We sell home appliances under our own brand and have them made under contract.
We need a robot vacuum that also mops and finds its way with a laser scanner, for flats with hard floors and low rugs.

1. Volume: 300,000 a year.
2. It passes under furniture with 105 mm of free height, and travels and turns between chair legs 400 mm apart.
3. It weighs less than 4 kg with its tank empty.
4. Rating label: 14.4 V, 33 W. It runs for 1.5 hours on a charge at that power.
5. Suction is rated 2,200 Pa at the fan. It holds 300 ml of dust and 200 ml of water.
6. Water reaches the floor only while it mops.
7. The owner empties dust and fills water away from the robot, without turning it over. Clearing hair from the suction mouth, changing the filter and washing the mop cloth need no tools.
8. It crosses door sills of 18 mm.
9. The scanner is laser class 1, sees at least 280 degrees round, and scans at least four times a second.
10. It feels furniture anywhere on its front half at a push of no more than 5 N, stops at stair edges, and stops its motors when lifted.
11. It charges on our existing dock, which gives 20 V and 1.2 A through two contacts. They are 74 mm apart and 43.5 mm behind the robot's nose, and meet pads 9 mm above the floor.
12. The top is glossy white with warm metallic accents. No screw shows from above.

## Design

**What the rooms ask for**

Turning between legs 400 mm apart decides the outline. A D-shaped body 350 mm wide, with square front corners 175 mm ahead of the axle, sweeps a radius of 247 mm and jams. A 350 mm disc with its wheels on the cross diameter turns in its own shadow, so I take the disc. Height is 95 mm at the scanner and 77.5 mm at the lid.

I estimate 3.4 kg, or 3.6 kg with water: 35 N on the floor. I allow 12 N on each drive wheel, 5 N on the mop and 6 N on the caster, all to be weighed later.

**Who gets the middle**

Dust and water need half a litre, and the owner must lift them out from above. I put one box between the wheels, 199 mm wide, 83 mm long and 55 mm high. Its chin follows a 45-degree ramp over the roller. Inside, the tank holds about 220 ml and the dust room about 380 ml after the filter and the pump's well.

A scanner in the centre would stand on this box. Its base lies 54 mm above the floor and the box reaches 71 mm, so 17 mm of box height would go. The scanner sits 107 mm behind the centre instead, with the blower beside and below it. A rear drawer loses for the same reason: it would have to pass under the scanner and through the blower.

The main board lies across the nose, above a flat pack of four 18650 cells, 134 × 38 × 20 mm. The cells standing up would be 65 mm high and meet the board at 54 mm.

**Wheels beside the box**

A motor in line with each wheel would reach 22.5 mm inboard of the tyre. A straight-sided box would lose about 17 mm per side, some 125 ml, and fall below the half litre. So each wheel hangs on an arm that is its own gearbox, outboard of the tyre, with the flat motor ahead of the wheel.

The pad may drag 3 N, and I allow 1 N for rolling. Four spur stages give 61.7 to 1. The motor's rated 2.5 mN m becomes 2.5 × 61.7 × 0.75 = 116 mN m, or 3.3 N at each tyre's radius of 35 mm and 6.6 N for both. A worm at 40 % efficiency would give 3.5 N for both, which is too little. Speed is 5,200 / 61.7 = 84 rpm, or 0.31 m/s.

Gears are acetal, the middle ones on 2 mm steel pins, in glass-filled nylon cases, which hold the centres better than unfilled plastic.

A spring pulls each arm down. It gives 3 + 0.29 × 29.7 = 11.6 N, and with levers of 45 and 64 mm that is 8.2 N at the tyre. This is less than the wheel's share of the weight, so on flat floor the arm rests on its upper stop and the ride height is fixed. The wheel can drop 28 mm. A switch trips at 26 mm, so a sill doesn't read as a lift.

**Getting over 18 mm**

The bumper's lower edge has a 45-degree chamfer up to 21.2 mm, and the bumper may sag by 1 mm. Fins under the floor lead the edge past the caster and the suction mouth. Pushing 6 N up the chamfer at a friction of 0.2 takes 6 × 1.2 / 0.8 = 9 N, or 13 N with the drag, and the tyres grip with about 14 N.

Then the wheel itself meets the edge: 12 N × 30.6 mm = 0.37 N m, against 0.56 N m at stall. Torque is there, but friction alone would have to be 30.6 / 17 = 1.8, three times what I reckon for grip. The tread blocks must hook on the edge; if they slip in the test, they must be deeper or the wheel larger. The sill also pushes the bumper in, so where the scanner sees open room beyond, the controller presses on for a second before it backs off.

**Air, brushes and water**

The roller is 41 mm across and lies 46 mm ahead of the axles. A floating head would follow rugs better, but needs a flexible air joint just where the box sits. I fix the tunnel to the chassis and let the blades reach 1.5 mm below floor level, so that they bend. The motor gives 7 × 9 × 0.8 = 50 mN m, or 2.5 N at the blade tip; I allow 2 N for a rug. The side brush gets 2 × 33 × 0.8 = 53 mN m at 170 rpm, and its current limit holds a jam to about twice that.

Air goes up the ramp into the box, through the filter, down a duct and into a bought brushless blower, then out through rear vents. Foam seals close both box joints when its latch snaps in.

A wick would keep dripping on the dock. A small pump with check valves feeds four 0.8 mm nozzles over the pad instead, and the board switches it.

**A head that never stops turning**

The scanner makes 5 × 3,600 × 1.5 = 27,000 turns per charge. Slip rings would wear, so a coil pair carries power and an infrared link carries data through the hollow axis. That leaves no room for a motor on the axis, so an O-ring belt drives the head at 3.5 to 1 from the side. A 6805 ball bearing carries it. Three posts, each 6 mm wide, hold the cap. Each hides about 12 degrees from the laser and, at another angle, about 12 from the receiver beside it.

**Touch and edges**

The bumper moves back 4 mm and trips two switches after about 2.2 mm. Its pegs run in V-shaped slots, so a push from the side also leads it back. Two cliff sensors look down 23 mm ahead of the caster's axle, which leaves 75 ms at full speed. Two more stand outboard of the wheels, 20 mm ahead of the axles. The last two look down behind the mop, 149 mm behind the axles, which leaves 0.48 s in reverse at full speed.

**Making 300,000**

At this volume nearly all plastic pieces are injection moulded, rubber ones mostly pressed, the thin metal ones stamped, and foam, film and cloth die cut. Housings are PC-ABS with walls near 2.5 mm and 0.6 degrees of draft. Where mould halves shut on each other the edges lean 3.5 degrees, which lets most clips form without slides. The lid and rear panel are gloss PC, and the box is clear PC so that the water level shows. Motors, blower, pump, range finder, battery, sensors and bearings are bought.

**Leads, assembly and service**

Leads to the rear run over the wheel hoods, inboard of a fence that keeps them off the springs. Each wheel motor's lead has a free length between hood and arm. Spring pins meet the scanner as the shell closes, so no lead joins shell and chassis.

The chassis takes contacts and most sensors first, then wheel arms and hoods, brush drives, duct, blower and board. The upper shell is built aside with scanner, button and lid, and ten screws from below close it. The bumper slides on from the front, and the battery, caster, roller, side brush and mop go in from below.

The roller's cover and the mop plate come off by pinch clips, and the filter lifts out under the dust hatch. The side brush needs one screw undone, and the scanner is reached only with the shell off.

**Check against the brief**

- Volume: the processes suit it; output to be proved on the line.
- Height and gap: met, 95 mm under 105 and 350 mm between 400; the side brush's soft bristles reach about 41 mm past the rim.
- Mass: met by estimate, 3.4 kg; to be weighed.
- Label: missed at full load, where blower, roller, wheels and side brush take 22 + 9 + 4 + 1.5 = 36.5 W. The controller must hold the sum, with scanner, pump and board, to 33 W at full suction, or the blower must draw less.
- Run time: not shown; at 33 W the cells' rating gives 14.4 V × 3.5 Ah / 33 W = 1.53 hours. That is 2 % in hand, and such cells may guarantee less than 3.5 Ah, so the run must be timed with the weakest. The pack must guarantee 3.44 Ah at 2.3 A. Cells of 3.2 Ah in the same size are cheaper, but would last only 1.4 hours.
- Suction: met by the blower's rating, 2,200 Pa, with no margin; the mouth will see less, to be tested.
- Dust and water: met, about 380 and 220 ml for 300 and 200.
- Water only while mopping: to be tested; it rests on the pump's check valves, which open forwards. They must stay shut under 62 mm of water, or a shut-off valve be added.
- Emptying and tool-free care: met; the box and its filter lift out, and pinch clips free the rest.
- Sills: the bumper's chamfer rises past 18 mm; climbing isn't shown: the nose has 1 N of grip in hand on guessed friction, and the wheels get up only if their tread hooks on the edge. Both, and drawing the mop's front edge over, are to be tested.
- Scanner: class 1 and five scans a second, met. The view is 360 − 3 × 24 = 288 degrees if a half-covered receiver is blind; that is a guess, to be tested, and if it's wrong the posts must be thinner. Posts of 8.5 mm would leave only 360 − 3 × 30 = 270 degrees; those of 6 mm stand less of a knock.
- Touch: missed above the bumper. An edge between about 75 and 78 mm high meets the lid, and one up to 95 mm the turret; no switch feels either. The bumper's rim must rise above the lid; room for it to move, and for a finger to reach the lid's tab behind it, has to be worked out. The turret stands in the rear half, where the brief asks for no touch, but it can wedge: when the wheels turn and the scan stands still, the controller backs out; to be tested. On the bumper I expect 3 N from the front, to be tested. From the side, slots that lead it 2.8 mm back for 2 mm aside make that 3 × 1.6 / 0.72 = 6.7 N at a friction of 0.2, a miss: they must be less steep, or the leaf spring softer. Furniture too low for the scanner, whose beam runs 86 mm up, is felt as well, but then takes the push meant for a sill: up to 14 N for a second. The buyer has yet to be asked about that.
- Stairs: to be tested, forwards and in reverse. Without the two cliff sensors behind the mop, a robot set down with its back to a stair could fall on someone.
- Lifting: two drop switches stop the motors; to be tested.
- Dock: met, pads 74 mm apart, 43.5 mm behind the nose and 9 mm up, with a charger for 20 V on the main board.
- Looks: met; the stripe is metallic film and the turret's cap anodised aluminium, and every screw is hidden under the shell, the lid or the cap, or driven from below.

The model doesn't have three changes yet: its bumper rim still lies below the lid, the bumper is still too stiff from the side, and nothing holds the power to 33 W.

design.py (build123d, millimetres) builds the pieces and their assembly, and ends with product, the parts list, where each made piece names the folder of its shop programs. Its other words: bodies: what moves as one, the first standing still; joins: how the copies of a body hold; joints: a tree, each at 0 in the pose drawn; stops: copies that meet at the end of a range; couples: gears, screws, belts and cables; followers: pushed along until they touch; rolls: how it runs on the floor; springs: their two ends; cables: drawn only; order: each copy with the way it comes from, and how far; show: about six seconds of the product at work; along: threaded on before the wire is fixed; bends: pressed aside as the other moves; limbs: a latch, tab or flap that bends as part of its piece; yearly: how many are made in a year; spec: the ratings, loads, sizes and flows of such a product; drives: what moves each axis; tools: tool points with their payload. Part 1 of 5:

FILE: design.py
"""A round robot vacuum and mop with a laser scanner. The nose points to -y, the robot's left is +x."""

from functools import cache
from math import acos, asin, atan2, cos, degrees, dist, pi, radians, sin, sqrt, tan

from build123d import *


def polar(radius, angle, centre=(0, 0)):
    return centre[0] + radius * cos(radians(angle)), centre[1] + radius * sin(radians(angle))


def ahead(radius, angle):
    """The point at an angle from the nose, counted toward the robot's left."""
    return polar(radius, angle - 90)


def pairs(*spots):
    """Each spot and its mirror image on the other side."""
    return [(side * x, y) for x, y in spots for side in SIDES]


def train(tooth, *stages):
    """Each shaft's centre and a tooth's angle, from the output on. A stage: module, driven teeth, driving teeth, bearing to the driving shaft."""
    shafts = [((0, 0), tooth)]
    for module, driven, driving, bearing in stages:
        centre, tooth = shafts[-1]
        shafts.append((polar(module * (driven + driving) / 2, bearing, centre), bearing + 180 + (180 - (tooth - bearing) * driven) / driving))
    return shafts


SIDES = (1, -1)  # left, right

# ---- Mouldings and fastenings
WALL, THIN, RIB = 2.5, 1.8, 1.2
DRAFT, PLAIN_WALL = 0.6, 3  # degrees; walls up to 3 high go without
SHUT = 3.5  # degrees; the draft of edges along which a mould's halves shut on each other
COVE, CASE_COVE, RIB_COVE = 1.2, 1, 0.6  # radii of inside corners: half of a housing's wall and of a case's, and a quarter at ribs and bosses
HAIR, VESTIGE = 0.02, 0.6  # how far under a floor a rounded corner runs out; room for what a gate leaves standing
LEAD_IN, PLAY, BOND, GRIP = 0.4, 0.2, 0.1, 0.04  # entry chamfer, running clearance, room for glue, interference at a knurl's root
GASKET_T, GASKET_GAP = 2, 1.4  # flat foam, free and squeezed
PILOT, CLEAR, BOSS = 2.3, 3.2, 6.2  # for ST2.9 thread-forming screws
SMALL_PILOT, SMALL_CLEAR, SMALL_BOSS = 1.8, 2.5, 5  # for ST2.2 thread-forming screws
HOOK_T, HOOK_W, HOOK_ROOT, BARB, HOOK_TIP, CATCH_PLAY = 1.4, 6, 7.4, 0.7, 3, 0.15  # cantilever clips
CLIP_W, CLIP_T, CLIP_GAP, CLIP_TOP, CLIP_END = 9, 2, 3, 12, 8.8  # pinch clips, and the height at which their free legs end
RIDGE_W, RIDGE_H, TRAP = 0.6, 0.4, 0.25  # energy directors of the ultrasonic welds, and the depth of the traps that they melt into

# ---- Body
RADIUS, HEIGHT = 175, 95
FLOOR, FLOOR_TOP, LEDGE, LEDGE_TOP = 10, 12.8, 18, 20.8  # chassis dish and the flange round it
DISH_R, NOSE_R, CORE_R = 147, 169, 165.6  # flat of the dish; chassis and shell behind the bumper
DECK, DECK_TOP, DECK_RELIEF, DECK_RIB = 70.4, 73.2, 71.2, 66
WALL_END, SKIRT, SKIRT_X = -4, DECK - 7, 117.3  # behind the bumper: where the shell's wall ends, and its skirt's lower edge and ends
RIM_TOP, RIM_STEP, RIM_FLAT_R, RIM_STEP_R = 75.2, 72.9, 166, 169
LID, LID_TOP, LID_R, LID_EDGE = 74.9, 77.5, 162, 1.2
LID_LIP, LID_LIP_R = RIM_TOP + 0.6, 149  # the rebate over the rim
SEAM_Y, SEAM_GAP, SEAM_BEVEL = 104, 1, 0.8
TAB_W, TAB_R, TAB_CORNER, TAB_FLARE = 31, 166, 4, 3  # the lid's lifting tab; the rear panel's tail under the stripe stands out as far
LID_RIB_R, LID_RIBS_Y = 146, (-60, 54)
STRIPE_R, FILM = 53.5, 0.25
GAP_Y, GAP, GAP_SLANT = 1, 6, 19  # where the bumper ends at the lid's edge, the gap behind it, and its slant
TOWERS = [*pairs((52, -140), (159, 26), (140, 80), (108, 120)), (112, -88), (0, 161)]  # shell screws
TOWER_TOP, TOWER_D, TOWER_BORE = 58, 10, 6.4
INNER_WALL_R, INNER_WALLS = 161, ((10, 47, 57), (86.5, 170, 55), (-59, -42, 44))  # between the towers: bearings and top of each
FLOOR_RIB, FLOOR_RIB_T, FAN_SEAT_R, FAN_SEAT_ANGLES = 30, 1.6, 53, (-42, -6)
RIBS_ALONG = ((-112, 70, 106), (-88, 106, 135), (-64, 49, 148), (-42, 49, 156), (-20, 49, 160), (0, 49, 157), (84, -137, -108), (102, -124.5, -72))  # x, from, to
RIBS_ACROSS = ((70, -112.8, -42), (88, -64, 14), (106, -121, 10), (124, -102.5, 24), (142, -76, 10), (-108, 69.5, 119.5))  # y, from, to
WALL_TABS = (20, 40, 75, 105, 140, 160)  # bearings of the tabs that centre the rear wall
VENT_X, VENT_Z, VENT_W, VENT_H, VENT_PITCH, VENTS = 38, 39, 3, 22, 5.5, 9
PANEL_HOOKS, PANEL_CATCH, PANEL_SCREWS, PANEL_SEAT = pairs((108, 110), (58, 138)), 66, pairs((78, 133)), 67.5
HINGE_X, HINGE_Y, HINGE_Z, LID_OPEN, LID_MAGNET = 82, 112.5, 71, 100, (36, -132)
HINGE_W, HINGE_T, HINGE_R, HINGE_FOOT, HINGE_LEG = 18, 4.2, 12.8, 30, 272  # for 13 N on the open lid's edge, which tips the robot
HINGE_PLAYS = (0.4, 0.9)  # to each side of an arm: the left hinge locates the lid, and the right one floats
TAIL_W, TAIL_L, TAIL_TIP, HINGE_PIN, HINGE_SPAN = 28, 11, 3, 3.8, 34
RUNNER_W, RUNNERS, RUNNER_Y = 1.6, (69.5, 88.2), (-88, -74.4)  # ramps that lead a door sill under the roller's cover
SKID_X, SKID = 21, ((-145.5, FLOOR), (-141.5, 6), (-136, 6), (-128, FLOOR))  # and under the caster's axle

# ---- Button
BUTTON_Y, BUTTON_R, BUTTON_TOP, RING_R, RING_BORE_R = -122.5, 17.7, LID_TOP + 0.1, 19.3, 18.2
WELL_FLOOR, RING_EAR, TRUNNION_D, KEY_OFFSET, BUTTON_TILT = 68, 24, 2.4, 10.5, 5
TRUNNION_Z, KEY_TOP, BUTTON_WALL = 73, 60.95, 1.4
KEY_POST, KEY_HOLE, KEY_COLLAR, KEY_COLLAR_TOP = 4, 6.4, 8.8, 69.6  # the pad's posts pass the well's floor through collars

# ---- Bumper
BUMP, SWAY, SWAY_RUN = 4, 2, 2.8  # travel to the rear and to each side; pushed fully aside, the bumper is led that far back
FLANGE_R, STRIP_R, FLANGE = 158, 159.5, DECK_TOP + 0.4  # inner edges of the top flange and the lower strip, and the flange's underside
STRIP, STRIP_T, STRIP_TOP, STRIP_CHAMFER, STRIP_BOSS = 15.1, 2.2, 22, 6.1, 7.4  # the bumper floats by 1 in height; the chamfer rides up a sill of 20
LUG_R, LUG_TOP, LUG_ANGLES = 169.8, 29, [s * a for a in (18, 37, 70) for s in SIDES]
PEG_ANGLE, PEG_D, LOW_PEG_R, TOP_PEG_R, BUMPER_RIBS = 52, 4, 161.5, 156, (22, 31, 47, 76, 86)
WINDOW_ANGLE, WINDOW_Z, WINDOW_H = 78, 50, 24  # the dark band round the bumper, to each side of the nose
WINDOW_R, WINDOW_T, SIGHT_Z, SIGHT_H, SIGHTS = 173.7, 1, 46, 10, (40, 18)  # its seat, and the widths of the sensors' openings behind it
SWITCH_X, SWITCH_Y, SWITCH_Z = 68, -147, 30  # face of each bumper switch
PRESS_X, PRESS_GAP = 72, BUMP + 0.5  # the rib before it trips it after 2.2 of travel; a knock on one shoulder gives 3.1 there
SWITCH_L, SWITCH_H, SWITCH_T, SWITCH_HOLES = 12.8, 6.5, 5.8, 6.5  # subminiature microswitch
LEVER_PIVOT, LEVER_PIN, LEVER_L, LEVER_T, LEVER_SWING = (-5.2, 0.35), 1.2, 11.6, 0.3, 18  # its hinged lever
LEAF_T, LEAF_H, LEAF_Y, LEAF_FLAT, LEAF_WING, LEAF_ANGLE, LEAF_BEND_R = 0.3, 8, -160.7, 15, 26.5, 14, 1.5
EYE_Z, EYE_EARS, DOCK_EYE_R, WALL_EYE_R, WALL_EYE_ANGLE = 41, 8, 152.5, 158, -58  # seats of the infrared sensors
CLIFF_L, CLIFF_W, CLIFF_H = 18, 7, 9
CLIFFS = [(radius, s * angle) for radius, angle in ((159, 9.5), (160.5, 83), (167.5, 153)) for s in SIDES]  # ahead of the caster, beside each wheel and behind the mop

# ---- Turret and lidar
TURRET_Y, COLLAR_R, GUARD_R, CAP_R, CAP_T = 107, 46, 41.5, 38, 0.5
COLLAR_TOP, GUARD_RIM, NOTCH_R = 82.5, 90.5, 46.8
POST_ANGLES, POST_W, POST_R = (90, 210, 330), 6, 38.2
HEAD_R, HEAD_TOP, BELT_R, BELT_Z, BELT_D, PULLEY_R = 33.2, 91.5, 31.5, 68, 1.5, 8.5
LIDAR_FLOOR, LIDAR_BEARING, ROTOR_FLOOR, FINDER_Z, BEAM_Z = 54, 57, 65, 71, 86
LIDAR_R, LIDAR_MOTOR, RIM_COVE = 37, (-46, 0), 0.8
BEARING_EDGE = 0.3  # radius of the 6805's edges, and the largest that its seats may have
LIDAR_EARS = [polar(47.5, a) for a in (45, 120, 240, 315)]
HEAD_POSTS, HEAD_POST_TOP = [polar(25.5, 45 + 90 * k) for k in range(4)], 87.9
CODE_R, CODE_TEETH, FINDER_SCREWS = 25, 15, pairs((19, 8))
COIL_D, COIL_TOP, COUPLER_SCREWS = 12.4, 64, [(0, way * 33) for way in SIDES]  # the fixed coil of the head's inductive supply
LIDAR_PINS, LIDAR_PINS_SEAT = (-10, 88), 46  # spring pins on the chassis, which meet the lidar as the shell is closed
LENSES = ((-9, 7), (12, 5))  # x and diameter of the receiver's and the laser's barrel

# ---- Gearing
FINE, COARSE, SHIFT, BACKLASH = 0.6, 0.8, 0.3, 0.1  # modules, profile shift and backlash
PINION, WHEEL, LAST_PINION, LAST_WHEEL, IDLER, SIDE_WHEEL = 12, 36, 14, 32, 30, 44  # teeth
FACE, LEVEL, GEAR_ROOM, CASE_WALL = 3, 3.4, 12.4, 2
GEAR_PIN, GEAR_PIN_L, STUB_PIN_L, PIN_GRIP, PIN_FLOOR = 2, 12, 8, 0.02, 0.9
PINION_W, LAST_PINION_W, END_PLAY = 3.6, 5, 0.15
BUSH_D, BUSH_L, BUSH_PLAY = 3.5, 3, 0.03  # oil-filled bushes in the roller's fast gears; all teeth and pins are greased

# ---- Drive wheels. An arm's own frame: origin on the axle at its inner face, x to the rear, y up, z outward.
TRACK, TYRE_R, TYRE_W, RIM_R, TREADS = 235, 35, 18, 30, 18
ARM_X, ARM_DEPTH, FIRST_LEVEL, ARM_DROP = 127.5, 17.8, 2.6, 25
WHEEL_STAGES = ((COARSE, LAST_WHEEL, LAST_PINION, 193), (FINE, WHEEL, PINION, 135), (FINE, WHEEL, PINION, 211), (FINE, WHEEL, PINION, 149))
WHEEL_TRAIN = train(0, *WHEEL_STAGES)
ARM_ROOM = [(c, r) for (c, _), r in zip(WHEEL_TRAIN, (14.6, GEAR_ROOM, GEAR_ROOM, GEAR_ROOM, 13.5))]
ARM_SCREWS = [polar(r + 2.4, a, c) for (c, r), a in zip((ARM_ROOM[0], ARM_ROOM[1], ARM_ROOM[4]), (20, 262, 135))]
PIVOT, PIVOT_D, HORN, HORN_R, HORN_T, ARM_STOP = (-64, -13), 4, (-66.5, 32), 3.2, 4, 18.5
PIVOT_L, PIVOT_SEAT = 10, 6.7
AXLE_D, AXLE_SQUARE, HUB_FACE, HUB_FLOOR = 10, 6.4, -7.2, -14.2
WHEEL_MID = TRACK / 2 - ARM_X
BAY_X0, BAY_X1, BAY_Y0, BAY_Y1 = 103.4, 149.8, -70.5, 38  # the wheel's opening
HOOD, HOOD_TOP, HOOD_WALL = 30, 60, 2.3
HOOD_SCREWS = [(112, 45.5), (140, 45.5), (157.3, -42)]
SPRING_X, SPRING_Z, SPRING_POST_Y = ARM_X + ARM_DEPTH - HORN_T / 2, TYRE_R + HORN[1], 20
SPRING_D, SPRING_WIRE, SPRING_COILS, SPRING_FREE = 7, 0.8, 60, 60
SPRING_LENGTH = SPRING_POST_Y - HORN[0] - HORN_R
DROP_SWITCH, DROP_PEG, DROP_PEG_D, DROP_PEG_L = (131.5, -47, HOOD_TOP), (-67.9, 29.3), 2.8, 7  # a peg on the horn trips the switch at 26 of the wheel's 28 of drop
FENCE_X, FENCE_Y, LEAD_FORK, WHEEL_LEAD_D = 138.8, -28, (117, -40, 67.5), 2.2
FINGERS_Y, FINGER_W, FINGER_L, FINGER_Z = (-22, 20), 4, 5.6, 68.8  # they keep the cables down behind the fence

# ---- Caster
CASTER_Y, CASTER_R, CASTER_W, TRAIL, FORK_R, CASTER_AXLE = -138, 10, 12, 4.5, 17.3, 3
DOME_R, DOME, FORK_SKIRT, FORK_ROOF, STEM_D, SOCKET_TOP = 18.5, 31.3, 16, 22.5, 5, 43

# ---- Roller. Its gear case's own frame is like an arm's.
ROLLER_Y, ROLLER_Z, ROLLER_R, ROLLER_TURN = -46, 19, 20.5, 45  # blades and bristles bend 1.5 on a hard floor
ROLLER_HALF, BLADE_HALF, TUNNEL_HALF, ARCH_R = 78, 72, 81, 5
CORE_D, CORE_BORE, CORE_HEX, GROOVE_W, GROOVE_FLOOR, CHEVRON = 20, 15, 13, 2.5, 7.5, 3.5
TUNNEL_R, TUNNEL_TOP, TUNNEL_REAR, RAMP = 21.5, 41.5, -20, 5  # the ramp's inside lies on y + z = RAMP
RAMP_FACE = RAMP + WALL * sqrt(2)
THROAT_HALF, THROAT_Y, THROAT_D = 33, -26.8, 11.5
BLOCK_R, BLOCK_X0, BLOCK_X1, ROLLER_SQUARE, ROLLER_SOCKET = 10, -86, -79, 6, 4.6
ROLLER_CASE_X, ROLLER_CASE_DEPTH, ROLLER_LEVELS = 83.5, 12.8, (4.2, 9.1)
ROLLER_STAGES = ((FINE, WHEEL, PINION, 120), (FINE, WHEEL, IDLER, 120), (FINE, IDLER, PINION, 165))
ROLLER_TRAIN = train(ROLLER_TURN, *ROLLER_STAGES)
ROLLER_ROOM = [(c, r) for (c, _), r in zip(ROLLER_TRAIN, (GEAR_ROOM, 12.8, 10.6, GEAR_ROOM))]
ROLLER_CASE_SCREWS = [polar(r + 2.4, a, c) for (c, r), a in zip((ROLLER_ROOM[1], ROLLER_ROOM[1], ROLLER_ROOM[3]), (15, 212, 130))]
ROLLER_FEET = ((-26, 21), (-95, 47))  # y of each foot's screw and z of its seat
ROLLER_FOOT_X, COVER = ROLLER_CASE_X + 7, 7.6
COVER_CLIPS, COVER_HOOKS, COVER_CATCH = pairs((77.5, -78)), pairs((60, TUNNEL_REAR - 0.3)), 21
DISHES, DISH_W, DISH_L, DISH_TOP = pairs((79, -81.3)), 16, 21.4, 17.3  # room for a fingertip before each clip
MOUTH_HALF, MOUTH_L, MOUTH, MOUTH_FINS = 80.7, 38.4, 4.6, (23, 52, 81.8)  # the suction mouth, with its rim that high over the floor
LIP_Y, LIP_T, LIP_TABS, LIP_TAB_W = -24.5, 1.5, (14, 42, 70), 8

# ---- Side brush
BRUSH, BRUSH_R, BRUSH_ANGLE, TUFT_W = (-110, -98), 69, 247.5, 12
BRUSH_ARM_R, TUFT_ROOT_R, TUFT_Z, TUFT_DROOP, BRUSH_TOP, BRUSH_SQUARE = 30, 22, 5.6, 5.3, 9.6, 5.4
SIDE_STAGES = ((FINE, SIDE_WHEEL, PINION, -50), (FINE, WHEEL, PINION, 30), (FINE, WHEEL, PINION, 110))
SIDE_TRAIN = train(BRUSH_ANGLE, *SIDE_STAGES)
SIDE_ROOM = [(c, r) for (c, _), r in zip(SIDE_TRAIN, (14.6, GEAR_ROOM, GEAR_ROOM, GEAR_ROOM))]
SIDE_EARS = [(c, polar(r, a, c)) for (c, _), r, a in zip((SIDE_ROOM[0], SIDE_ROOM[1], SIDE_ROOM[3]), (20.6, 18.4, 20), (125, -50, 90))]
SIDE_CASE, SIDE_RIM, SIDE_LEVEL, SIDE_SHAFT, SIDE_NECK = 21, 34.3, 23.5, 8, 12.6

# ---- Box, air and water
BOX_HALF, BOX_FRONT, BOX_REAR, BOX_FLOOR, BOX_TOP, BOX_WALL = 99.3, -37, 46, 16, 71, 2.4
SEAL_T, SEAL_GAP, SEAL_GROOVE, RAMP_RIB_X = 3, 2, 1, 60  # foam seals, free and squeezed, the duct's groove, and the ribs that set the gap
BOX_RAMP = RAMP_FACE + SEAL_GAP * sqrt(2)
LATCH_X, LATCH_Y, LATCH_W, LATCH_BARB, LATCH_SWING = -9, -42, 18, 1.2, 7
LATCH_ROOT, LATCH_CATCH, LATCH_TOP = 52.4, 66, 74
TANK_X, PUMP_WELL_X, PUMP_WELL_Y = -35.5, -13, 13  # partitions
PUMP, PUMP_PORTS, BOX_CONTACT, TANK_DRAIN = (-24, 34.5), 7, (-24, 20), (-43, 38)
NOZZLES, NOZZLE_D, RAIL, RAIL_W, CHANNEL_W = pairs((55, 31), (18, 31)), 0.8, 13, 8, 3.4
FILLER, FILLER_D, TANK_VENT = (-68, 20), 14, (-68, -18)
FILTER_X, FILTER_W, FILTER_T, AIR_W, AIR_Z0, AIR_Z1 = 56, 74, 10, 66, 26, 58
AIR_RAMP, FLAP_T = 3, 0.075  # the window's upper and lower edges slope by that much, and slide over the duct's seal
HATCH_X0, HATCH_X1, HATCH_Y0, HATCH_Y1, HATCH_SEAL, HATCH_GAP = -32.5, 95, -32.6, 44.4, 1.5, 1.2
HATCH_Y, HATCH_Z, HATCH_OPEN, KNUCKLES_X, KNUCKLE_W, KNUCKLE_R = 49.6, 72.1, 271.7, (2, 78), 6, 2.4  # its hinge
HATCH_CATCH, HATCH_CATCH_SWING, THUMB_LIP, GRIP_Y = (31, BOX_FRONT - 1, 63), 5, 4, -18
FAN, FAN_Z, FAN_TOP, FAN_INLET, FAN_EAR_Z = (64, 104), 30, 48, 30, 38
FAN_EARS = [polar(44, a) for a in (50, 185, 325)]
OUTLET_X, OUTLET_W, OUTLET_Y = -27, 26, 42  # the blower's mouth, from its axis
DUCT_HALF, DUCT_REAR, DUCT_TOP, DUCT_LOW, DUCT_R, DUCT_SEAT = 40, 62, 64, 27, 23, 20.5
DUCT_FOOT = FLOOR_TOP + GASKET_GAP
DUCT_FRONT = BOX_REAR + SEAL_GAP - (BOX_TOP - DUCT_FOOT) * tan(radians(DRAFT))
DUCT_SCREWS = [(FILTER_X + s * (DUCT_HALF + 3.8), 55) for s in SIDES] + [polar(DUCT_R + 3.8, 140, FAN)]
MOP_R, MOP_FRONT, MOP_PLATE, MOP_T, PAD_T, MOP_CLIP_R, MOP_CLIP_ANGLE = 160, 20, 5, 2.8, 4, 170.5, 66.5
MOP_PEGS, MOP_MAGNET, MOP_TAPES = pairs((77, 31)), (-30, 64), pairs((70, 85))

# ---- Electrics
BATTERY_Y, BATTERY = -93.5, (134, 38, 20)  # 4S1P pack of 18650 cells
WELL_ROOF = FLOOR + WALL + GASKET_GAP + BATTERY[2]
BATTERY_PINS, PIN_PITCH, PINS_EARS, PINS_SEAT, BATTERY_PADS = (28, -85), 3, 10, 41, pairs((52, BATTERY_Y))
BATTERY_SCREWS, BATTERY_SEAT = pairs((73.5, -100), (22, -118.5)), 14.4
CONTACT_FLANGE, CONTACT_SETBACK, CONTACT_TOE = 4, 4.5, 5
CONTACT_X, CONTACT_Y, CONTACT_W, CONTACT_L, CONTACT_T, CONTACT_SEAT, CONTACT_BEND_R = 37, -120, 12, 14, 0.4, 19, 1
BOARD, BOARD_T, SHIELD, BATTERY_PEG = 54, 1.6, 65.7, (14.8, -85)
BOARD_OUTLINE = ((-70, -46), (-70, -130), (-42, -130), (-42, -148), (42, -148), (42, -130), (80, -130), (80, -93), (20, -93), (20, -46))
BOARD_SCREWS = [(-50, -51), (4, -51), (-50, -108), (58, -99), *pairs((12, -142))]
SOCKETS = {  # the mouth of each on the board's edge, and the bearing that it faces
    "battery": (20, -85, 0), "roller": (20, -73, 0), "fan": (20, -61, 0), "left rear": (20, -52, 0), "left wheel": (80, -116, 0), "charging": (70, -130, 270),
    "left sensors": (29, -148, 270), "dock": (0, -148, 270), "right sensors": (-29, -148, 270),
    "right rear": (-70, -52, 180), "lidar": (-70, -59, 180), "mop sensor": (-70, -71, 180), "speaker": (-70, -80.5, 180), "pump": (-70, -89.5, 180), "right wheel": (-70, -102, 180), "side brush": (-70, -116, 180)}
SPEAKER, SPEAKER_R, SPEAKER_EARS, HALL_SEAT = (-88, 88), 14, 18, 19


# ---- Sketches and features that the pieces share

def outline(*corners):
    """A polygon; a corner's third number is its radius."""
    with BuildSketch(mode=Mode.PRIVATE) as sketch:
        Polygon(*[corner[:2] for corner in corners], align=None)
        for x, y, radius in (corner for corner in corners if len(corner) > 2 and corner[2]):
            fillet(sketch.vertices().sort_by_distance((x, y, 0))[0], radius)
    return sketch.sketch


def rect(x0, x1, y0, y1, radius=0):
    return outline((x0, y0, radius), (x1, y0, radius), (x1, y1, radius), (x0, y1, radius))


def tiles(spots, width, length, radius=0):
    with BuildSketch(mode=Mode.PRIVATE) as sketch:
        with Locations(*spots):
            RectangleRounded(width, length, radius) if radius else Rectangle(width, length)
    return sketch.sketch


def discs(spots, diameter, bore=0):
    with BuildSketch(mode=Mode.PRIVATE) as sketch:
        with Locations(*spots):
            Circle(diameter / 2)
            if bore:
                Circle(bore / 2, mode=Mode.SUBTRACT)
    return sketch.sketch


def hull(circles, more=0):
    """The outline that a belt takes round circles, each (centre, radius)."""
    circles, tangents = [(c, r + more) for c, r in circles], []
    for (a, ra), (b, rb) in ((p, q) for p in circles for q in circles if p is not q):
        normal = degrees(atan2(b[1] - a[1], b[0] - a[0]) - acos((ra - rb) / dist(a, b))) % 360
        out = polar(1, normal)
        if all((c[0] - a[0]) * out[0] + (c[1] - a[1]) * out[1] + r <= ra + 1e-6 for c, r in circles):
            tangents.append((normal, polar(ra, normal, a), b, rb))
    tangents.sort()
    with BuildSketch(mode=Mode.PRIVATE) as sketch:
        with BuildLine():
            for (normal, start, centre, radius), following in zip(tangents, tangents[1:] + tangents[:1]):
                Line(start, polar(radius, normal, centre))
                CenterArc(centre, radius, normal, (following[0] - normal) % 360)
        make_face()
    return sketch.sketch


def bar(a, b, width):
    return hull([(a, width / 2), (b, width / 2)])


@cache
def teeth(module, count, shift):
    """A spur gear of 20 degrees pressure angle, with a tooth on +x."""
    pitch, pressure = module * count / 2, radians(20)
    base, tip, root = pitch * cos(pressure), pitch + module * (1 + shift), pitch - module * (1.25 - shift)
    thickness = (pi / 2 + 2 * shift * tan(pressure)) / count - BACKLASH / (4 * pitch) + tan(pressure) - pressure

    def half(radius):
        roll = acos(min(1, base / radius))
        return degrees(thickness - tan(roll) + roll)

    low = max(base, root)
    flank = (low, low + 0.4 * (tip - low), tip)
    with BuildLine(mode=Mode.PRIVATE) as tooth:
        for way in SIDES:
            ThreePointArc(*[polar(r, way * half(r)) for r in flank])
            if low > root:
                Line(polar(root, way * half(low)), polar(low, way * half(low)))
        CenterArc((0, 0), tip, -half(tip), 2 * half(tip))
        CenterArc((0, 0), root, half(low), 360 / count - 2 * half(low))
    with BuildSketch(mode=Mode.PRIVATE) as sketch:
        make_face([edge.rotate(Axis.Z, 360 * k / count) for k in range(count) for edge in tooth.edges()])
    return sketch.sketch


def prisms(sketch, z0, z1, draft=None, edge=0):
    """A sketch's faces, extruded from z0 to z1. They narrow on the way by the draft, and end in an edge of that radius."""
    draft = DRAFT * (abs(z1 - z0) > PLAIN_WALL + 1e-6) if draft is None else draft
    solids = [Solid.extrude(Pos(0, 0, z0) * face, (0, 0, z1 - z0)) for face in sketch.faces()]
    if draft:
        neutral = Plane((0, 0, z0), z_dir=(0, 0, z1 - z0))
        solids = [solid.draft([face for face in solid.faces() if abs(face.normal_at().Z) < 0.5], neutral, draft) for solid in solids]
    return [solid.fillet(edge, solid.edges().filter_by_position(Axis.Z, z1 - 0.01, z1 + 0.01)) for solid in solids] if edge else solids


def pad(sketch, z0, z1, draft=None, mode=Mode.ADD, plane=Plane.XY, edge=0):
    add([plane.location * solid for solid in prisms(sketch, z0, z1, draft, edge)], mode=mode)


def pocket(sketch, z0, z1, draft=None, plane=Plane.XY, edge=0):
    pad(sketch, z0, z1, draft, Mode.SUBTRACT, plane, edge)


def new_corners(builder, z):
    """The inside corners that the last feature makes with the floor at that height."""
    return builder.edges(Select.NEW).filter_by_position(Axis.Z, z - 0.01, z + 0.01)


def coved(solids, floor, radius=COVE):
    """What stands of each solid above a floor, with the corner round its foot rounded."""
    level, standing = floor - HAIR, []
    for solid in solids:
        footed = Solid.make_box(4 * RADIUS, 4 * RADIUS, HEIGHT, Plane((-2 * RADIUS, -2 * RADIUS, level - HEIGHT))).fuse(solid)
        foot = footed.faces().filter_by_position(Axis.Z, level - 0.01, level + 0.01).sort_by(SortBy.AREA)[-1].inner_wires()[0]
        standing += footed.fillet(radius, foot.edges()).split(Plane.XY.offset(floor)).solids()
    return standing


def turned(*corners, at=((0, 0),), mode=Mode.ADD):
    """Revolves a profile of (radius, z) about an upright axis through each spot."""
    solid = Solid.revolve((Plane.XZ * outline(*corners)).face(), 360, Axis.Z)
    add([Pos(*spot) * solid for spot in at], mode=mode)


def bosses(spots, diameter, tip, root):
    """Round bosses of that diameter at the tip."""
    pad(discs(spots, diameter), tip, root, -DRAFT)


def holes(spots, diameter, mouth, end, lead_in=LEAD_IN):
    """Straight holes with a lead-in at the mouth."""
    way, radius = (1 if end > mouth else -1), diameter / 2
    entry = [(radius + lead_in, mouth), (radius, mouth + way * lead_in)] if lead_in else [(radius, mouth)]
    turned((0, mouth), *entry, (radius, end), (0, end), at=spots, mode=Mode.SUBTRACT)


def pilots(spots, diameter, mouth, end):
    """Drafted holes for thread-forming screws, no deeper than a core pin stands."""
    way, depth, slope = (1 if end > mouth else -1), min(abs(end - mouth), 7 * diameter), tan(radians(DRAFT))
    radius = diameter / 2 + PLAIN_WALL * slope
    turned((0, mouth), (radius + LEAD_IN, mouth), (radius, mouth + way * LEAD_IN), (radius - (depth - LEAD_IN) * slope, mouth + way * depth), (0, mouth + way * depth), at=spots, mode=Mode.SUBTRACT)


def hook_blank(length, width=HOOK_ROOT, draft=SHUT):
    """A cantilever clip's width, which tapers from its root on."""
    return prisms(tiles(CENTRE, width, 16), -length, HOOK_TIP + 1, draft)[0]


def hook(length, width=HOOK_ROOT, draft=SHUT):
    """A cantilever clip that rises to its catch at the origin. The barb points to +y."""
    lean = length * tan(radians(DRAFT))
    with BuildPart(mode=Mode.PRIVATE) as clip:
        pad(outline((-HOOK_T - lean, -length), (-lean, -length), (0, CATCH_PLAY), (BARB, CATCH_PLAY), (BARB, BARB - PLAY), (-0.6, HOOK_TIP), (-HOOK_T + 0.1, HOOK_TIP)), -HOOK_W, HOOK_W, 0, plane=Plane.YZ)
        add(hook_blank(length, width, draft), mode=Mode.INTERSECT)
    return clip.part


def barb_window(length):
    """The wedge of room from a clip's root to its barb, through which the mould forms it."""
    with BuildPart(mode=Mode.PRIVATE) as window:
        pad(outline((-HOOK_T / 2, -length), (BARB + (length + PLAY) * tan(radians(SHUT)), -length), (BARB, PLAY), (-HOOK_T / 2, PLAY)), -HOOK_W, HOOK_W, 0, plane=Plane.YZ)
        add(hook_blank(length), mode=Mode.INTERSECT)
    return window.part


def clip_blank(root):
    """A pinch clip's width, from that far under its catch. It tapers, and is CLIP_W where it enters its slot."""
    return prisms(tiles(CENTRE, CLIP_W - 2 * (root + PLAIN_WALL) * tan(radians(SHUT)), 24), root, CLIP_TOP + 1, SHUT)[0]


def pinch_clip(catch_z, root_z):
    """A U-shaped clip with its catch at the origin. One leg rises from the root; the other carries the barb, and a finger presses its end."""
    back, root, end = -2 * CLIP_T - CLIP_GAP, root_z - catch_z, CLIP_END - catch_z
    with BuildPart(mode=Mode.PRIVATE) as clip:
        pad(outline((back - 0.25, root), (back + CLIP_T - 0.25, root), (back + CLIP_T, CLIP_TOP - CLIP_T, 1.2), (-CLIP_T, CLIP_TOP - CLIP_T, 1.2), (-CLIP_T + 0.25, end), (-0.15, end),
                    (0, CATCH_PLAY), (BARB, CATCH_PLAY), (BARB, BARB - PLAY), (0, HOOK_TIP), (-0.1, CLIP_TOP, 3.2), (back, CLIP_TOP, 3.2)), -CLIP_W, CLIP_W, 0, plane=Plane.YZ)
        add(clip_blank(root), mode=Mode.INTERSECT)
    return clip.part


def clip_slot():
    """The opening that a pinch clip passes."""
    return rect(-CLIP_W / 2 - PLAY, CLIP_W / 2 + PLAY, -2 * CLIP_T - CLIP_GAP - 0.5, PLAY)


def ridge(plan, face, way):
    """An energy director between two traps, on a face that is welded; plan gives its run at any width."""
    pocket(plan(2 * RIDGE_W) - plan(RIDGE_W), face, face - way * TRAP)
    pad(plan(RIDGE_W), face, face + way * RIDGE_H, 30)


def catch(height, wall):
    """The rib that a clip's barb lies on, with its edge at the origin, and the slot in the wall that it stands on."""
    pad(rect(-HOOK_W / 2 - 1, HOOK_W / 2 + 1, PLAY, PLAY + THIN), 0, -height - wall / 2, -DRAFT)
    pocket(rect(-HOOK_W / 2 - PLAY, HOOK_W / 2 + PLAY, -HOOK_T - 1.2, PLAY), 0, -height - wall - 1, 0)


def mirrored(piece, plane):
    with BuildPart() as other:
        add(piece)
        mirror(about=plane, mode=Mode.REPLACE)
    return other.part


CENTRE, TURRET, CASTER, BUTTON = [(0, 0)], [(0, TURRET_Y)], [(0, CASTER_Y)], [(0, BUTTON_Y)]
BUMPED, KEYS = pairs((SWAY, BUMP)), [(0, way * KEY_OFFSET) for way in SIDES]  # the corners of the room that the bumper's centre moves in; the keys, from the button's
ACROSS = Plane(origin=(0, 0, 0), x_dir=(-1, 0, 0), z_dir=(0, 1, 0))  # an upright sketch that is extruded to the rear


# ---- Skin

def gap_line(y):
    """The slanted cut that ends the bumper or the rear wall, from right to left."""
    rise = 30 * tan(radians(GAP_SLANT))
    return [(-FLANGE_R - 32, y + rise), (-FLANGE_R - 2, y), (FLANGE_R + 2, y), (FLANGE_R + 32, y + rise)]


def behind(y):
    return outline(*gap_line(y), (190, 190), (-190, 190))


def before(y):
    return outline(*gap_line(y), (190, -190), (-190, -190))


def side_r(z, inset=0):
    """The radius of the side wall, which leans in by the draft."""
    return RADIUS - inset - (z - LEDGE_TOP) * tan(radians(DRAFT))


def rim_outside(bottom):
    return [(side_r(bottom), bottom), (side_r(RIM_STEP), RIM_STEP - 0.8, 2), (RIM_STEP_R, RIM_STEP, 2), (RIM_FLAT_R, RIM_TOP, 2)]


def rim_inside(bottom, roof):
    return [(side_r(bottom, WALL), bottom), (side_r(DECK, WALL), RIM_STEP - 2.7, 0.8), (RIM_STEP_R - 0.6, RIM_STEP - 2), (RIM_FLAT_R - 0.4, roof, CASE_COVE)]


def nose_plan(radius):
    """What stays inside that radius of the bumper, wherever it is pushed."""
    return discs(BUMPED[:1], 2 * radius) & discs(BUMPED[1:], 2 * radius)


def shell_body(inset):
    """The upper shell's outside, or with an inset its inside."""
    bottom = LEDGE_TOP - inset
    with BuildPart(mode=Mode.PRIVATE) as nose:
        pad(nose_plan(CORE_R - inset), bottom, DECK_TOP - inset, edge=COVE if inset else 0)
        pad(rect(-190, 190, -190, GAP_Y + GAP + 7), bottom, HEIGHT, 0, Mode.INTERSECT)
    with BuildPart(mode=Mode.PRIVATE) as body:
        if inset:
            turned((0, bottom), *rim_inside(bottom, DECK_TOP - 0.3), (LID_R, DECK_TOP - 0.3), (LID_R - 0.5, DECK), (0, DECK))
        else:
            turned((0, bottom), *rim_outside(bottom), (LID_R - 2, RIM_TOP), (LID_R - 2.5, DECK_TOP), (0, DECK_TOP))
        pad(behind(GAP_Y + GAP + inset), bottom, HEIGHT, mode=Mode.INTERSECT)
        add(nose.part)
        # Where the wall steps in behind the bumper, it has an inside corner on each face
        step = body.edges().filter_by(lambda edge: edge.bounding_box().size.Z > DECK / 2 and edge.center().Y > 0).sort_by(Axis.Y)
        fillet(step[-2:] if inset else step[:2], RIB_COVE)
    return body.part


def vent_slots():
    spots = [(side * VENT_X + VENT_PITCH * (k - (VENTS - 1) / 2), VENT_Z) for side in SIDES for k in range(VENTS)]
    with BuildPart(mode=Mode.PRIVATE) as slots:
        pad(tiles(spots, VENT_W, VENT_H, 1.4), 150, RADIUS + 5, 0, plane=ACROSS)
    return slots.part


def button_well(more=0):
    with BuildSketch(mode=Mode.PRIVATE) as sketch:
        with Locations(*BUTTON):
            Circle(RING_R + PLAY + more)
            SlotCenterToCenter(2 * (RING_EAR + VESTIGE), 7 + 2 * (PLAY + more), rotation=90)
    return sketch.sketch


KNUCKLES = list(zip(KNUCKLES_X, (-1, 1)))  # the middle of each knuckle of the hatch, and the side on which the box's lug stands


def shifted(spots, by):
    return [(x + by[0], y + by[1]) for x, y in spots]


def bumper_ways(spots, diameter):
    """The room that a peg or lug of the bumper moves in: a V that centres it, and leads a push from the side back onto the switches."""
    return [hull([(corner, diameter / 2) for corner in shifted([(0, 0), *pairs((SWAY, SWAY_RUN), (SWAY / 4, BUMP))], spot)]) for spot in spots]


def peg_slots(radius):
    """Their ends stop the bumper."""
    return Sketch() + bumper_ways(pairs(ahead(radius, PEG_ANGLE)), PEG_D + 0.02)


def finger_recess():
    """The hollow in the deck from which a finger presses the box's latch."""
    with BuildPart(mode=Mode.PRIVATE) as recess:
        pad(outline((LATCH_X - 12, BOX_FRONT), (LATCH_X - 12, LATCH_Y - 13, 4), (LATCH_X + 12, LATCH_Y - 13, 4), (LATCH_X + 12, BOX_FRONT)), DECK_TOP + 1, LATCH_CATCH + 2, SHUT)
    return recess.part


def shell_relief():
    """Behind the bumper only a skirt is left of the wall, and beside the wheel hoods none."""
    far = RADIUS + 30
    with BuildPart(mode=Mode.PRIVATE) as relief:
        pad(rect(-far, far, -far, WALL_END), LEDGE, SKIRT, SHUT)
        for side in SIDES:
            pad(rect(side * SKIRT_X, side * far, -far, WALL_END), LEDGE, DECK, SHUT)
    return relief.part


@cache
def make_upper_shell():
    with BuildPart() as shell:
        add(shell_body(0))
        add(shell_body(WALL), mode=Mode.SUBTRACT)
        add(shell_relief(), mode=Mode.SUBTRACT)
        # Ribs under the deck, and relief over the wheel springs
        pad(tiles([(0, y) for y in (-62, -88)], 156, 1.6) + tiles(pairs((32, -89)), 1.6, 96) + tiles(pairs((74, -110)), 1.6, 44), DECK + 1, DECK_RIB)
        pad(tiles(pairs((122, 96), (134, 56)), 1.6, 26) + tiles(pairs((100, 74)), 88, 1.6) + tiles(pairs((120, 92)), 34, 1.6), DECK + 1, DECK_RIB)
        pocket(rect(SPRING_X - 6, SPRING_X + 4.6, BAY_Y0 - 1, SPRING_POST_Y + 6) + rect(-SPRING_X - 4.6, -SPRING_X + 6, BAY_Y0 - 1, SPRING_POST_Y + 6), DECK - 1, DECK_RELIEF)
        # Collar of the turret, with the guard's screw holes
        turned((0, DECK + 1), (COLLAR_R, DECK + 1), (COLLAR_R - 0.1, LID_TOP + 0.7, 1.5), (GUARD_R + 0.5, COLLAR_TOP, 1), (0, COLLAR_TOP), at=TURRET)
        fillet(new_corners(shell, DECK_TOP), COVE)
        turned((0, DECK - 1), (COLLAR_R - WALL, DECK - 1), (COLLAR_R - WALL - 0.1, LID_TOP - 0.2), (GUARD_R - 0.5, COLLAR_TOP - WALL), (HEAD_R + 1.3, COLLAR_TOP - WALL), (HEAD_R + 1.3, HEIGHT), (0, HEIGHT), at=TURRET, mode=Mode.SUBTRACT)
        holes([polar(POST_R, angle, TURRET[0]) for angle in POST_ANGLES], SMALL_CLEAR, COLLAR_TOP - WALL, COLLAR_TOP, 0)
        # Bay of the box, with an apron in front and the catch of its latch
        half, front, rear = BOX_HALF + 1, BOX_FRONT - 1, BOX_REAR + 1.2
        pad(rect(-half - 2, half + 2, front - 2, rear + 2, 7), DECK + 1, DECK - 6)
        pad(rect(LATCH_X - 14, LATCH_X + 14, LATCH_Y - 15, front + 6, 6), DECK + 1, LATCH_CATCH + CATCH_PLAY)
        pocket(rect(-half, half, front, rear, 5), DECK_TOP + 1, DECK - 7, -DRAFT)
        pad(rect(-80, 80, front - 1.9, front - 0.2), DECK - 6, 50)
        add(finger_recess(), mode=Mode.SUBTRACT)
        pocket(rect(LATCH_X - LATCH_W / 2 - 1, LATCH_X + LATCH_W / 2 + 1, LATCH_Y - PLAY, BOX_FRONT), LATCH_CATCH + 2, 49, -DRAFT)
        # Notches for the hinge and the catch of the box's hatch
        pad(tiles([(x + way * KNUCKLE_W / 2, HATCH_Y - 1) for x, way in KNUCKLES], 2 * KNUCKLE_W + 2.4, 2 * KNUCKLE_R + 4), DECK - 7, DECK_TOP + 1, -DRAFT, Mode.SUBTRACT)
        pad(tiles([(HATCH_CATCH[0], HATCH_CATCH[1] - 2)], HOOK_ROOT + 4, 7), 49, DECK_TOP + 1, -DRAFT, Mode.SUBTRACT)
        # Blisters over the wheel hoods
        pad(tiles(pairs((TRACK / 2, 0)), 29.4, 34, 4), DECK_TOP - 0.5, LID - PLAY)
        pocket(tiles(pairs((TRACK / 2, 0)), 26, 30, 2), DECK - 0.5, LID - PLAY - RIB, 0)
        # Well of the button, with collars for the pad's boots, saddles under its trunnions and a stop under each half
        ring_screws = [(0, BUTTON_Y + way * RING_EAR) for way in SIDES]
        pad(button_well(2), DECK + 1, WELL_FLOOR - 2)
        pad(button_well(), WELL_FLOOR, DECK_TOP + 1, -DRAFT, Mode.SUBTRACT)
        bosses(ring_screws, SMALL_BOSS, WELL_FLOOR - 7, WELL_FLOOR - 1)
        pilots(ring_screws, SMALL_PILOT, WELL_FLOOR, WELL_FLOOR - 5.8)
        pad(discs(shifted(KEYS, BUTTON[0]), KEY_COLLAR), WELL_FLOOR, KEY_COLLAR_TOP)
        pocket(discs(shifted(KEYS, BUTTON[0]), KEY_HOLE), KEY_COLLAR_TOP, WELL_FLOOR - 2)
        pad(tiles(pairs((RING_BORE_R, BUTTON_Y)), 4, TRUNNION_D - PLAY), WELL_FLOOR, TRUNNION_Z - TRUNNION_D / 2 - PLAY / 2)
        pad(tiles([(0, BUTTON_Y + way * (BUTTON_R - 0.55)) for way in SIDES], 5, 1.5), WELL_FLOOR, TRUNNION_Z - (BUTTON_R + 0.1) * sin(radians(BUTTON_TILT)))
        # Pockets of the lid's hinges: the arm swings in the middle, its tail stops on the front wall beside it, and its trunnions lie in slots
        swing, reach = HINGE_R + HINGE_T / 2 + 0.6, TAIL_L + TAIL_TIP / 2 + 0.6
        rooms = ((HINGE_W, HINGE_FOOT + 0.6, 0.8), (HINGE_W, swing, swing), (TAIL_W, HINGE_T / 2 + 0.05, reach))  # width, length ahead of the axis, depth under it
        for side, play in zip(SIDES, HINGE_PLAYS):
            with Locations((side * HINGE_X, HINGE_Y)):
                pad(tiles(CENTRE, HINGE_SPAN + 2 * play + 4.2, HINGE_PIN + 4), DECK + 1, HINGE_Z - HINGE_PIN / 2 - 2.2)
                for wall, top, mode in ((2.2, DECK + 1, Mode.ADD), (0, DECK_TOP + 1, Mode.SUBTRACT)):
                    for width, length, depth in rooms:
                        pad(rect(-width / 2 - play - wall, width / 2 + play + wall, -length - wall, reach + wall, 0.3 + wall), top, HINGE_Z - depth - wall, mode=mode)
                pocket(tiles(CENTRE, HINGE_SPAN + 2 * play, HINGE_PIN + 0.3), DECK_TOP + 0.5, HINGE_Z - HINGE_PIN / 2 - PLAY / 2)
        # Screw bosses, catches, the magnet's seat, keepers on the drop switches and the bumper's slots
        lidar_ears = shifted(LIDAR_EARS, TURRET[0])
        bosses(TOWERS, BOSS, TOWER_TOP, DECK_TOP - 0.2)
        pilots(TOWERS, PILOT, TOWER_TOP, DECK)
        bosses(lidar_ears, BOSS, LIDAR_FLOOR + CASE_WALL, DECK + 1)
        pilots(lidar_ears, PILOT, LIDAR_FLOOR + CASE_WALL, DECK)
        with Locations(*[Pos(x, y, PANEL_CATCH) * Rot(0, 180, 0) for x, y in PANEL_HOOKS]):
            catch(DECK - PANEL_CATCH, DECK_TOP - DECK)
        pad(discs(PANEL_SCREWS, SMALL_BOSS + 4.6), DECK + 1, PANEL_SEAT - 2)
        pocket(discs(PANEL_SCREWS, SMALL_BOSS + 0.6), DECK_TOP, PANEL_SEAT)
        holes(PANEL_SCREWS, SMALL_CLEAR, PANEL_SEAT - 2, PANEL_SEAT, 0)
        pad(discs([LID_MAGNET], 10), DECK + 1, DECK - 1.5)
        holes([LID_MAGNET], 6.1, DECK_TOP, DECK_TOP - 2)
        pad(tiles(pairs((DROP_SWITCH[0] + 1.5, DROP_SWITCH[1] + 2)), 4.4, 1.6), DECK + 1, DROP_SWITCH[2] + SWITCH_T + PLAY / 2)
        pocket(peg_slots(TOP_PEG_R) + tiles(shifted(pairs(ahead(TOP_PEG_R, PEG_ANGLE)), (0, -7)), PEG_D + 1, 16), DECK_TOP, DECK)  # open to the front, where the pegs slide in
        add(vent_slots(), mode=Mode.SUBTRACT)
    return shell.part


def top_plate(y0, y1):
    """The part of the top disc between two lines, notched for the turret."""
    turned((0, LID), (LID_LIP_R - 2, LID), (LID_LIP_R, LID_LIP), (LID_R, LID_LIP), (LID_R, LID_TOP, LID_EDGE), (0, LID_TOP))
    pad(rect(-190, 190, y0, y1), LID, LID_TOP, mode=Mode.INTERSECT)
    pocket(discs(TURRET, 2 * NOTCH_R), LID, LID_TOP)


def tab(width, bearing):
    """A tongue that stands out from the top disc, over the rim."""
    half, root = width / 2, sqrt(LID_R ** 2 - width ** 2 / 4) - 4
    with BuildSketch(mode=Mode.PRIVATE) as plan:
        add(outline((root, -half - TAB_FLARE), (root + 12, -half + TAB_FLARE), (RADIUS + 5, 0), (root + 12, half - TAB_FLARE), (root, half + TAB_FLARE)))
        Circle(TAB_R, mode=Mode.INTERSECT)
        fillet(plan.vertices().sort_by(Axis.X)[2:].sort_by(lambda corner: -abs(corner.Y))[:2], TAB_CORNER)
        Circle(LID_R - 3, mode=Mode.SUBTRACT)
    with BuildPart(mode=Mode.PRIVATE) as tongue:
        pad(plan.sketch, LID_LIP, LID_TOP)
        fillet([edge for edge in tongue.faces().sort_by(Axis.Z)[-1].edges() if dist((0, 0), tuple(edge @ 0.5)[:2]) > LID_R - 2], 0.8)
    return tongue.part.rotate(Axis.Z, bearing)


@cache
def make_lid():
    with BuildSketch(mode=Mode.PRIVATE) as ribs:  # they carry the shut lid on the deck
        add(discs(CENTRE, 2 * LID_RIB_R, 2 * (LID_RIB_R - RIB)))
        add(tiles([(0, y) for y in LID_RIBS_Y], 2 * LID_RIB_R, RIB))
        Circle(LID_RIB_R, mode=Mode.INTERSECT)
        add(rect(-190, 190, -RADIUS, SEAM_Y - 20), mode=Mode.INTERSECT)
        add(tiles(BUTTON, 2 * RING_R, 70), mode=Mode.SUBTRACT)
    with BuildPart() as lid:
        top_plate(-190, SEAM_Y - SEAM_GAP / 2)
        add(tab(TAB_W, -90))
        pocket(outline((SEAM_Y - 3, LID), (SEAM_Y, LID), (SEAM_Y, LID_LIP + PLAY)), -RADIUS, RADIUS, 0, Plane.YZ)  # it swings over the rear panel
        holes(BUTTON, 2 * (RING_R + 0.3), LID, LID_TOP, 0)
        pad(ribs.sketch, LID, DECK_TOP)
        pad(discs([LID_MAGNET], 8.5, 6.1), LID, DECK_TOP + 0.1)
        holes([LID_MAGNET], 6.1, LID - 1, DECK_TOP + 2.3, 0)
        pad(tiles([(x + way * (HINGE_W + RIB + PLAY) / 2, HINGE_Y - HINGE_FOOT + 4) for x in (HINGE_X, -HINGE_X) for way in SIDES], RIB, 8), LID, LID - 1.4)
    return lid.part


@cache
def make_rear_panel():
    front = SEAM_Y + SEAM_GAP / 2
    with BuildPart() as panel:
        top_plate(front, 190)
        add(tab(2 * STRIPE_R + 4 * TAB_FLARE, 90))
        pocket(outline((front - 1, LID_TOP - SEAM_BEVEL - 1), (front + SEAM_BEVEL + 1, LID_TOP + 1), (front - 1, LID_TOP + 1)), -RADIUS, RADIUS, 0, Plane.YZ)
        # Feet, screw bosses, keepers over the hinges' trunnions, and clips
        pad(tiles(pairs((56, 110), (56, 124)), 12, RIB), LID, DECK_TOP)
        bosses(PANEL_SCREWS, SMALL_BOSS, PANEL_SEAT, LID_LIP)
        pilots(PANEL_SCREWS, SMALL_PILOT, PANEL_SEAT, LID)
        pad(tiles(pairs(*[(HINGE_X + way * (HINGE_SPAN / 2 - 1.2), HINGE_Y) for way in SIDES]), 2.4, 3), LID_LIP, HINGE_Z + HINGE_PIN / 2 + PLAY)
        with Locations(*[Pos(x, y, PANEL_CATCH) * Rot(0, 180, 0) for x, y in PANEL_HOOKS]):
            add(hook(LID_LIP - PANEL_CATCH, HOOK_W, DRAFT))
    return panel.part

@cache
def make_hinge_arm(moulded=False):
    """A gooseneck round its trunnions, at the origin."""
    under, taper = LID - HINGE_Z, degrees(asin((HINGE_T - TAIL_TIP) / 2 / TAIL_L))
    tail = hull([((0, 0), HINGE_T / 2), (polar(TAIL_L, LID_OPEN - 90 - taper), TAIL_TIP / 2)])
    with BuildSketch(mode=Mode.PRIVATE) as neck:
        add(discs(CENTRE, 2 * HINGE_R + HINGE_T, 2 * HINGE_R - HINGE_T))
        add(outline((0, 0), (0, under), (-30, under), (-30, -30), polar(30, HINGE_LEG)), mode=Mode.INTERSECT)
        add(bar((0, 0), polar(HINGE_R - 0.05, HINGE_LEG), HINGE_T))
        add([tail, outline((-HINGE_FOOT, under), (-HINGE_FOOT, under - 2), (-HINGE_R, under - HINGE_T - 0.4), (-HINGE_R, under))])
        for corner, radius in (((-HINGE_R - HINGE_T / 2, 0), 1), (polar(HINGE_R - HINGE_T / 2, HINGE_LEG - 11), 1.2), ((HINGE_T / 2, -HINGE_T / 2), 2)):
            fillet(neck.vertices().sort_by_distance((*corner, 0))[0], radius)
    with BuildPart() as arm:
        for way in SIDES:
            pad(neck.sketch, 0, way * HINGE_W / 2)
            pad(tail, 0, way * TAIL_W / 2)
            pad(discs(CENTRE, HINGE_PIN), way * TAIL_W / 2, way * HINGE_SPAN / 2)
            if moulded:
                with Locations(*[(2 - HINGE_FOOT + 5.5 * k, under) for k in range(4)]):
                    pad(rect(-RIDGE_W, RIDGE_W, -TRAP, TRAP), 0, way * HINGE_W / 2, -DRAFT, Mode.SUBTRACT)
                    pad(outline((-RIDGE_W / 2, -RIDGE_H), (RIDGE_W / 2, -RIDGE_H), (RIDGE_W / 2, PLAY), (0, RIDGE_H + PLAY), (-RIDGE_W / 2, PLAY)), 0, way * (HINGE_W / 2 - PLAY))
    return arm.part


def stripe(y0, y1):
    with BuildSketch(mode=Mode.PRIVATE) as sketch:
        add(bar((0, 0), (0, RADIUS), 2 * STRIPE_R))
        Circle(TAB_R - LID_EDGE, mode=Mode.INTERSECT)
        fillet([corner for corner in sketch.vertices() if corner.Y > SEAM_Y and abs(corner.X) > COLLAR_R], TAB_CORNER - LID_EDGE)
        add(discs(TURRET, 2 * NOTCH_R), mode=Mode.SUBTRACT)
        add(rect(-RADIUS, RADIUS, y0, y1), mode=Mode.INTERSECT)
    return sketch.sketch


@cache
def make_lid_trim():
    with BuildPart() as trim:
        pad(stripe(-RADIUS, SEAM_Y - SEAM_GAP / 2), 0, FILM)
    return trim.part


@cache
def make_panel_trim():
    with BuildPart() as trim:
        pad(stripe(SEAM_Y + SEAM_GAP / 2 + SEAM_BEVEL, RADIUS), 0, FILM)
    return trim.part


@cache
def make_turret_guard():
    roof = HEIGHT - CAP_T - 1.9
    with BuildSketch(mode=Mode.PRIVATE) as posts:
        with Locations(*[Rot(0, 0, angle) for angle in POST_ANGLES]):
            add(rect(HEAD_R + 1.6, GUARD_R + 1, -POST_W / 2, POST_W / 2, 1.5))
        Circle(GUARD_R, mode=Mode.INTERSECT)
    with BuildPart() as guard:
        turned((0, roof), (GUARD_R - WALL - 0.1, roof), (GUARD_R - WALL, GUARD_RIM), (GUARD_R, GUARD_RIM), (GUARD_R - 0.1, HEIGHT, 2), (CAP_R + 0.1, HEIGHT), (CAP_R + 0.1, HEIGHT - CAP_T), (0, HEIGHT - CAP_T))
        pad(posts.sketch & discs(CENTRE, 2 * GUARD_R - 1), GUARD_RIM, roof + 0.5, -DRAFT)
        pad(posts.sketch, GUARD_RIM, COLLAR_TOP)
        pilots([polar(POST_R, angle) for angle in POST_ANGLES], SMALL_PILOT, COLLAR_TOP, roof - 0.5)
    return guard.part


@cache
def make_turret_cap():
    with BuildPart() as cap:
        pad(discs(CENTRE, 2 * CAP_R), 0, CAP_T)
    return cap.part


def trunnion_slots():
    """They widen downward, to the saddles."""
    radius, bottom = (TRUNNION_D + PLAY) / 2, WELL_FLOOR - 2
    with BuildPart(mode=Mode.PRIVATE) as slots:
        pad(hull([((0, TRUNNION_Z), radius), ((0, bottom), radius + (TRUNNION_Z - bottom) * sin(radians(SHUT)))]), -RING_EAR, RING_EAR, 0, plane=Plane.YZ)
    return slots.part


@cache
def make_button_ring():
    ears = [(0, way * RING_EAR) for way in SIDES]
    with BuildPart() as ring:
        pad(bar(*ears, 7), WELL_FLOOR, WELL_FLOOR + 2)
        turned((0, WELL_FLOOR), (RING_R + 0.1, WELL_FLOOR), (RING_R, LID_TOP + 0.2, 0.5), (0, LID_TOP + 0.2))
        pad(discs(CENTRE, 2 * RING_BORE_R), LID_TOP + 0.2, WELL_FLOOR, -DRAFT, Mode.SUBTRACT)
        holes(ears, SMALL_CLEAR, WELL_FLOOR + 2, WELL_FLOOR, 0)
        add(trunnion_slots(), mode=Mode.SUBTRACT)
    return ring.part


@cache
def make_button():
    """A rocker: its front half starts and stops, its rear half sends the robot home."""
    with BuildPart() as button:
        pad(discs([(0, TRUNNION_Z)], TRUNNION_D), -RING_R, RING_R, 0, plane=Plane.YZ)
        turned((0, TRUNNION_Z), (BUTTON_R + 0.1, TRUNNION_Z), (BUTTON_R, BUTTON_TOP, 0.6), (0, BUTTON_TOP))
        pocket(discs(CENTRE, 2 * (BUTTON_R - BUTTON_WALL)), WELL_FLOOR, BUTTON_TOP - THIN)
        pocket(bar((-12.5, 0), (12.5, 0), 0.6), BUTTON_TOP, BUTTON_TOP - 0.25)
    return button.part


@cache
def make_button_pad():
    """Silicone. Two boots are stretched over the well's collars and seal it."""
    post, boot, top = KEY_POST / 2, KEY_COLLAR / 2 - 0.15, BUTTON_TOP - THIN + 0.3
    with BuildPart() as mat:
        pad(tiles(CENTRE, KEY_POST + 2, 2 * (KEY_OFFSET - boot - 0.6)), WELL_FLOOR, WELL_FLOOR + 1)
        turned((0, KEY_TOP), (post - 0.1, KEY_TOP), (post, KEY_COLLAR_TOP + 1.2), (boot, KEY_COLLAR_TOP + 0.2), (boot, WELL_FLOOR), (boot + RIB, WELL_FLOOR),
               (boot + RIB, KEY_COLLAR_TOP + 0.6), (post, KEY_COLLAR_TOP + 2.1), (post - 0.1, top, 0.6), (0, top), at=KEYS)
    return mat.part


def window_band(inner, outer, more=0):
    """The band between two radii, with round ends."""
    high = WINDOW_H + 2 * more
    turn = WINDOW_ANGLE - degrees(WINDOW_H / 2 / WINDOW_R)
    with BuildPart(mode=Mode.PRIVATE) as band:
        pad(outline((0, 0), ahead(2 * RADIUS, -turn), ahead(2 * RADIUS, 0), ahead(2 * RADIUS, turn)), WINDOW_Z - high / 2, WINDOW_Z + high / 2, 0)
        for side in SIDES:
            pad(discs([(0, WINDOW_Z)], high) & rect(0, side * high, 0, HEIGHT), inner - 2, outer + 2, 0, plane=Plane.XZ.rotated((0, 0, side * turn)))
        pad(discs(CENTRE, 2 * outer, 2 * inner), 0, HEIGHT, 0, Mode.INTERSECT)
    return band.part


def lug():
    """The plan of a screw lug at the nose of the bumper."""
    half = SMALL_BOSS / 2
    return outline((-half, -RADIUS + 1), (half, -RADIUS + 1), (half, -LUG_R + half, half - 0.1), (-half, -LUG_R + half, half - 0.1))


def bumper_inside():
    with BuildPart(mode=Mode.PRIVATE) as room:
        turned((0, STRIP_TOP), *rim_inside(STRIP_TOP, FLANGE), (0, FLANGE))
    return room.part


@cache
def make_bumper():
    with BuildPart() as bumper:
        # Ribs that press the switches, and ribs that stiffen the wall
        pad(tiles(pairs((PRESS_X, SWITCH_Y - PRESS_GAP - 5)), 1.6, 10), SWITCH_Z - 1, RIM_TOP, -DRAFT)
        with Locations(*[Rot(0, 0, side * angle) for angle in BUMPER_RIBS for side in SIDES]):
            pad(tiles([(0, -RADIUS)], 2, 2 * WALL + 5.2), RIM_STEP - 1, LUG_TOP + 3)
        turned((0, STRIP_TOP), (side_r(STRIP_TOP, 1.5), STRIP_TOP), (side_r(DECK, 1.5), DECK + 0.5), (RIM_STEP_R, RIM_STEP - 1.2), (RIM_FLAT_R, RIM_TOP - 1), (0, RIM_TOP - 1), mode=Mode.INTERSECT)
        turned(*rim_outside(STRIP_TOP), (FLANGE_R, RIM_TOP), (FLANGE_R, FLANGE), *rim_inside(STRIP_TOP, FLANGE)[::-1])
        fillet([edge for edge in bumper.edges(Select.NEW) if edge.bounding_box().size.Z > WINDOW_H and abs(abs(edge.center().X) - PRESS_X) < THIN], RIB_COVE)
        pad(before(GAP_Y), STRIP_TOP, HEIGHT, mode=Mode.INTERSECT)
        add(window_band(WINDOW_R, RADIUS + 1, BOND), mode=Mode.SUBTRACT)
        # Lugs for the strip's screws, pegs that run in the deck, and the sensors' openings
        with Locations(*[Rot(0, 0, angle) for angle in LUG_ANGLES]):
            pad(lug(), LUG_TOP, STRIP_TOP)
        pilots([ahead(LUG_R, angle) for angle in LUG_ANGLES], SMALL_PILOT, STRIP_TOP, LUG_TOP - 1.5)
        pegs = pairs(ahead(TOP_PEG_R, PEG_ANGLE))
        pad(discs(pegs, 9), RIM_TOP, FLANGE)
        pad(discs(pegs, PEG_D), FLANGE, FLANGE - PLAIN_WALL)
        for angle, width in zip((0, WALL_EYE_ANGLE), SIGHTS):
            x, y = ahead(WINDOW_R - 1, angle)
            pocket(tiles([(x, SIGHT_Z)], width * cos(radians(angle)) + 2, SIGHT_H, 3), -y - 14, -y + 14, 0, Plane.XZ)
    return bumper.part
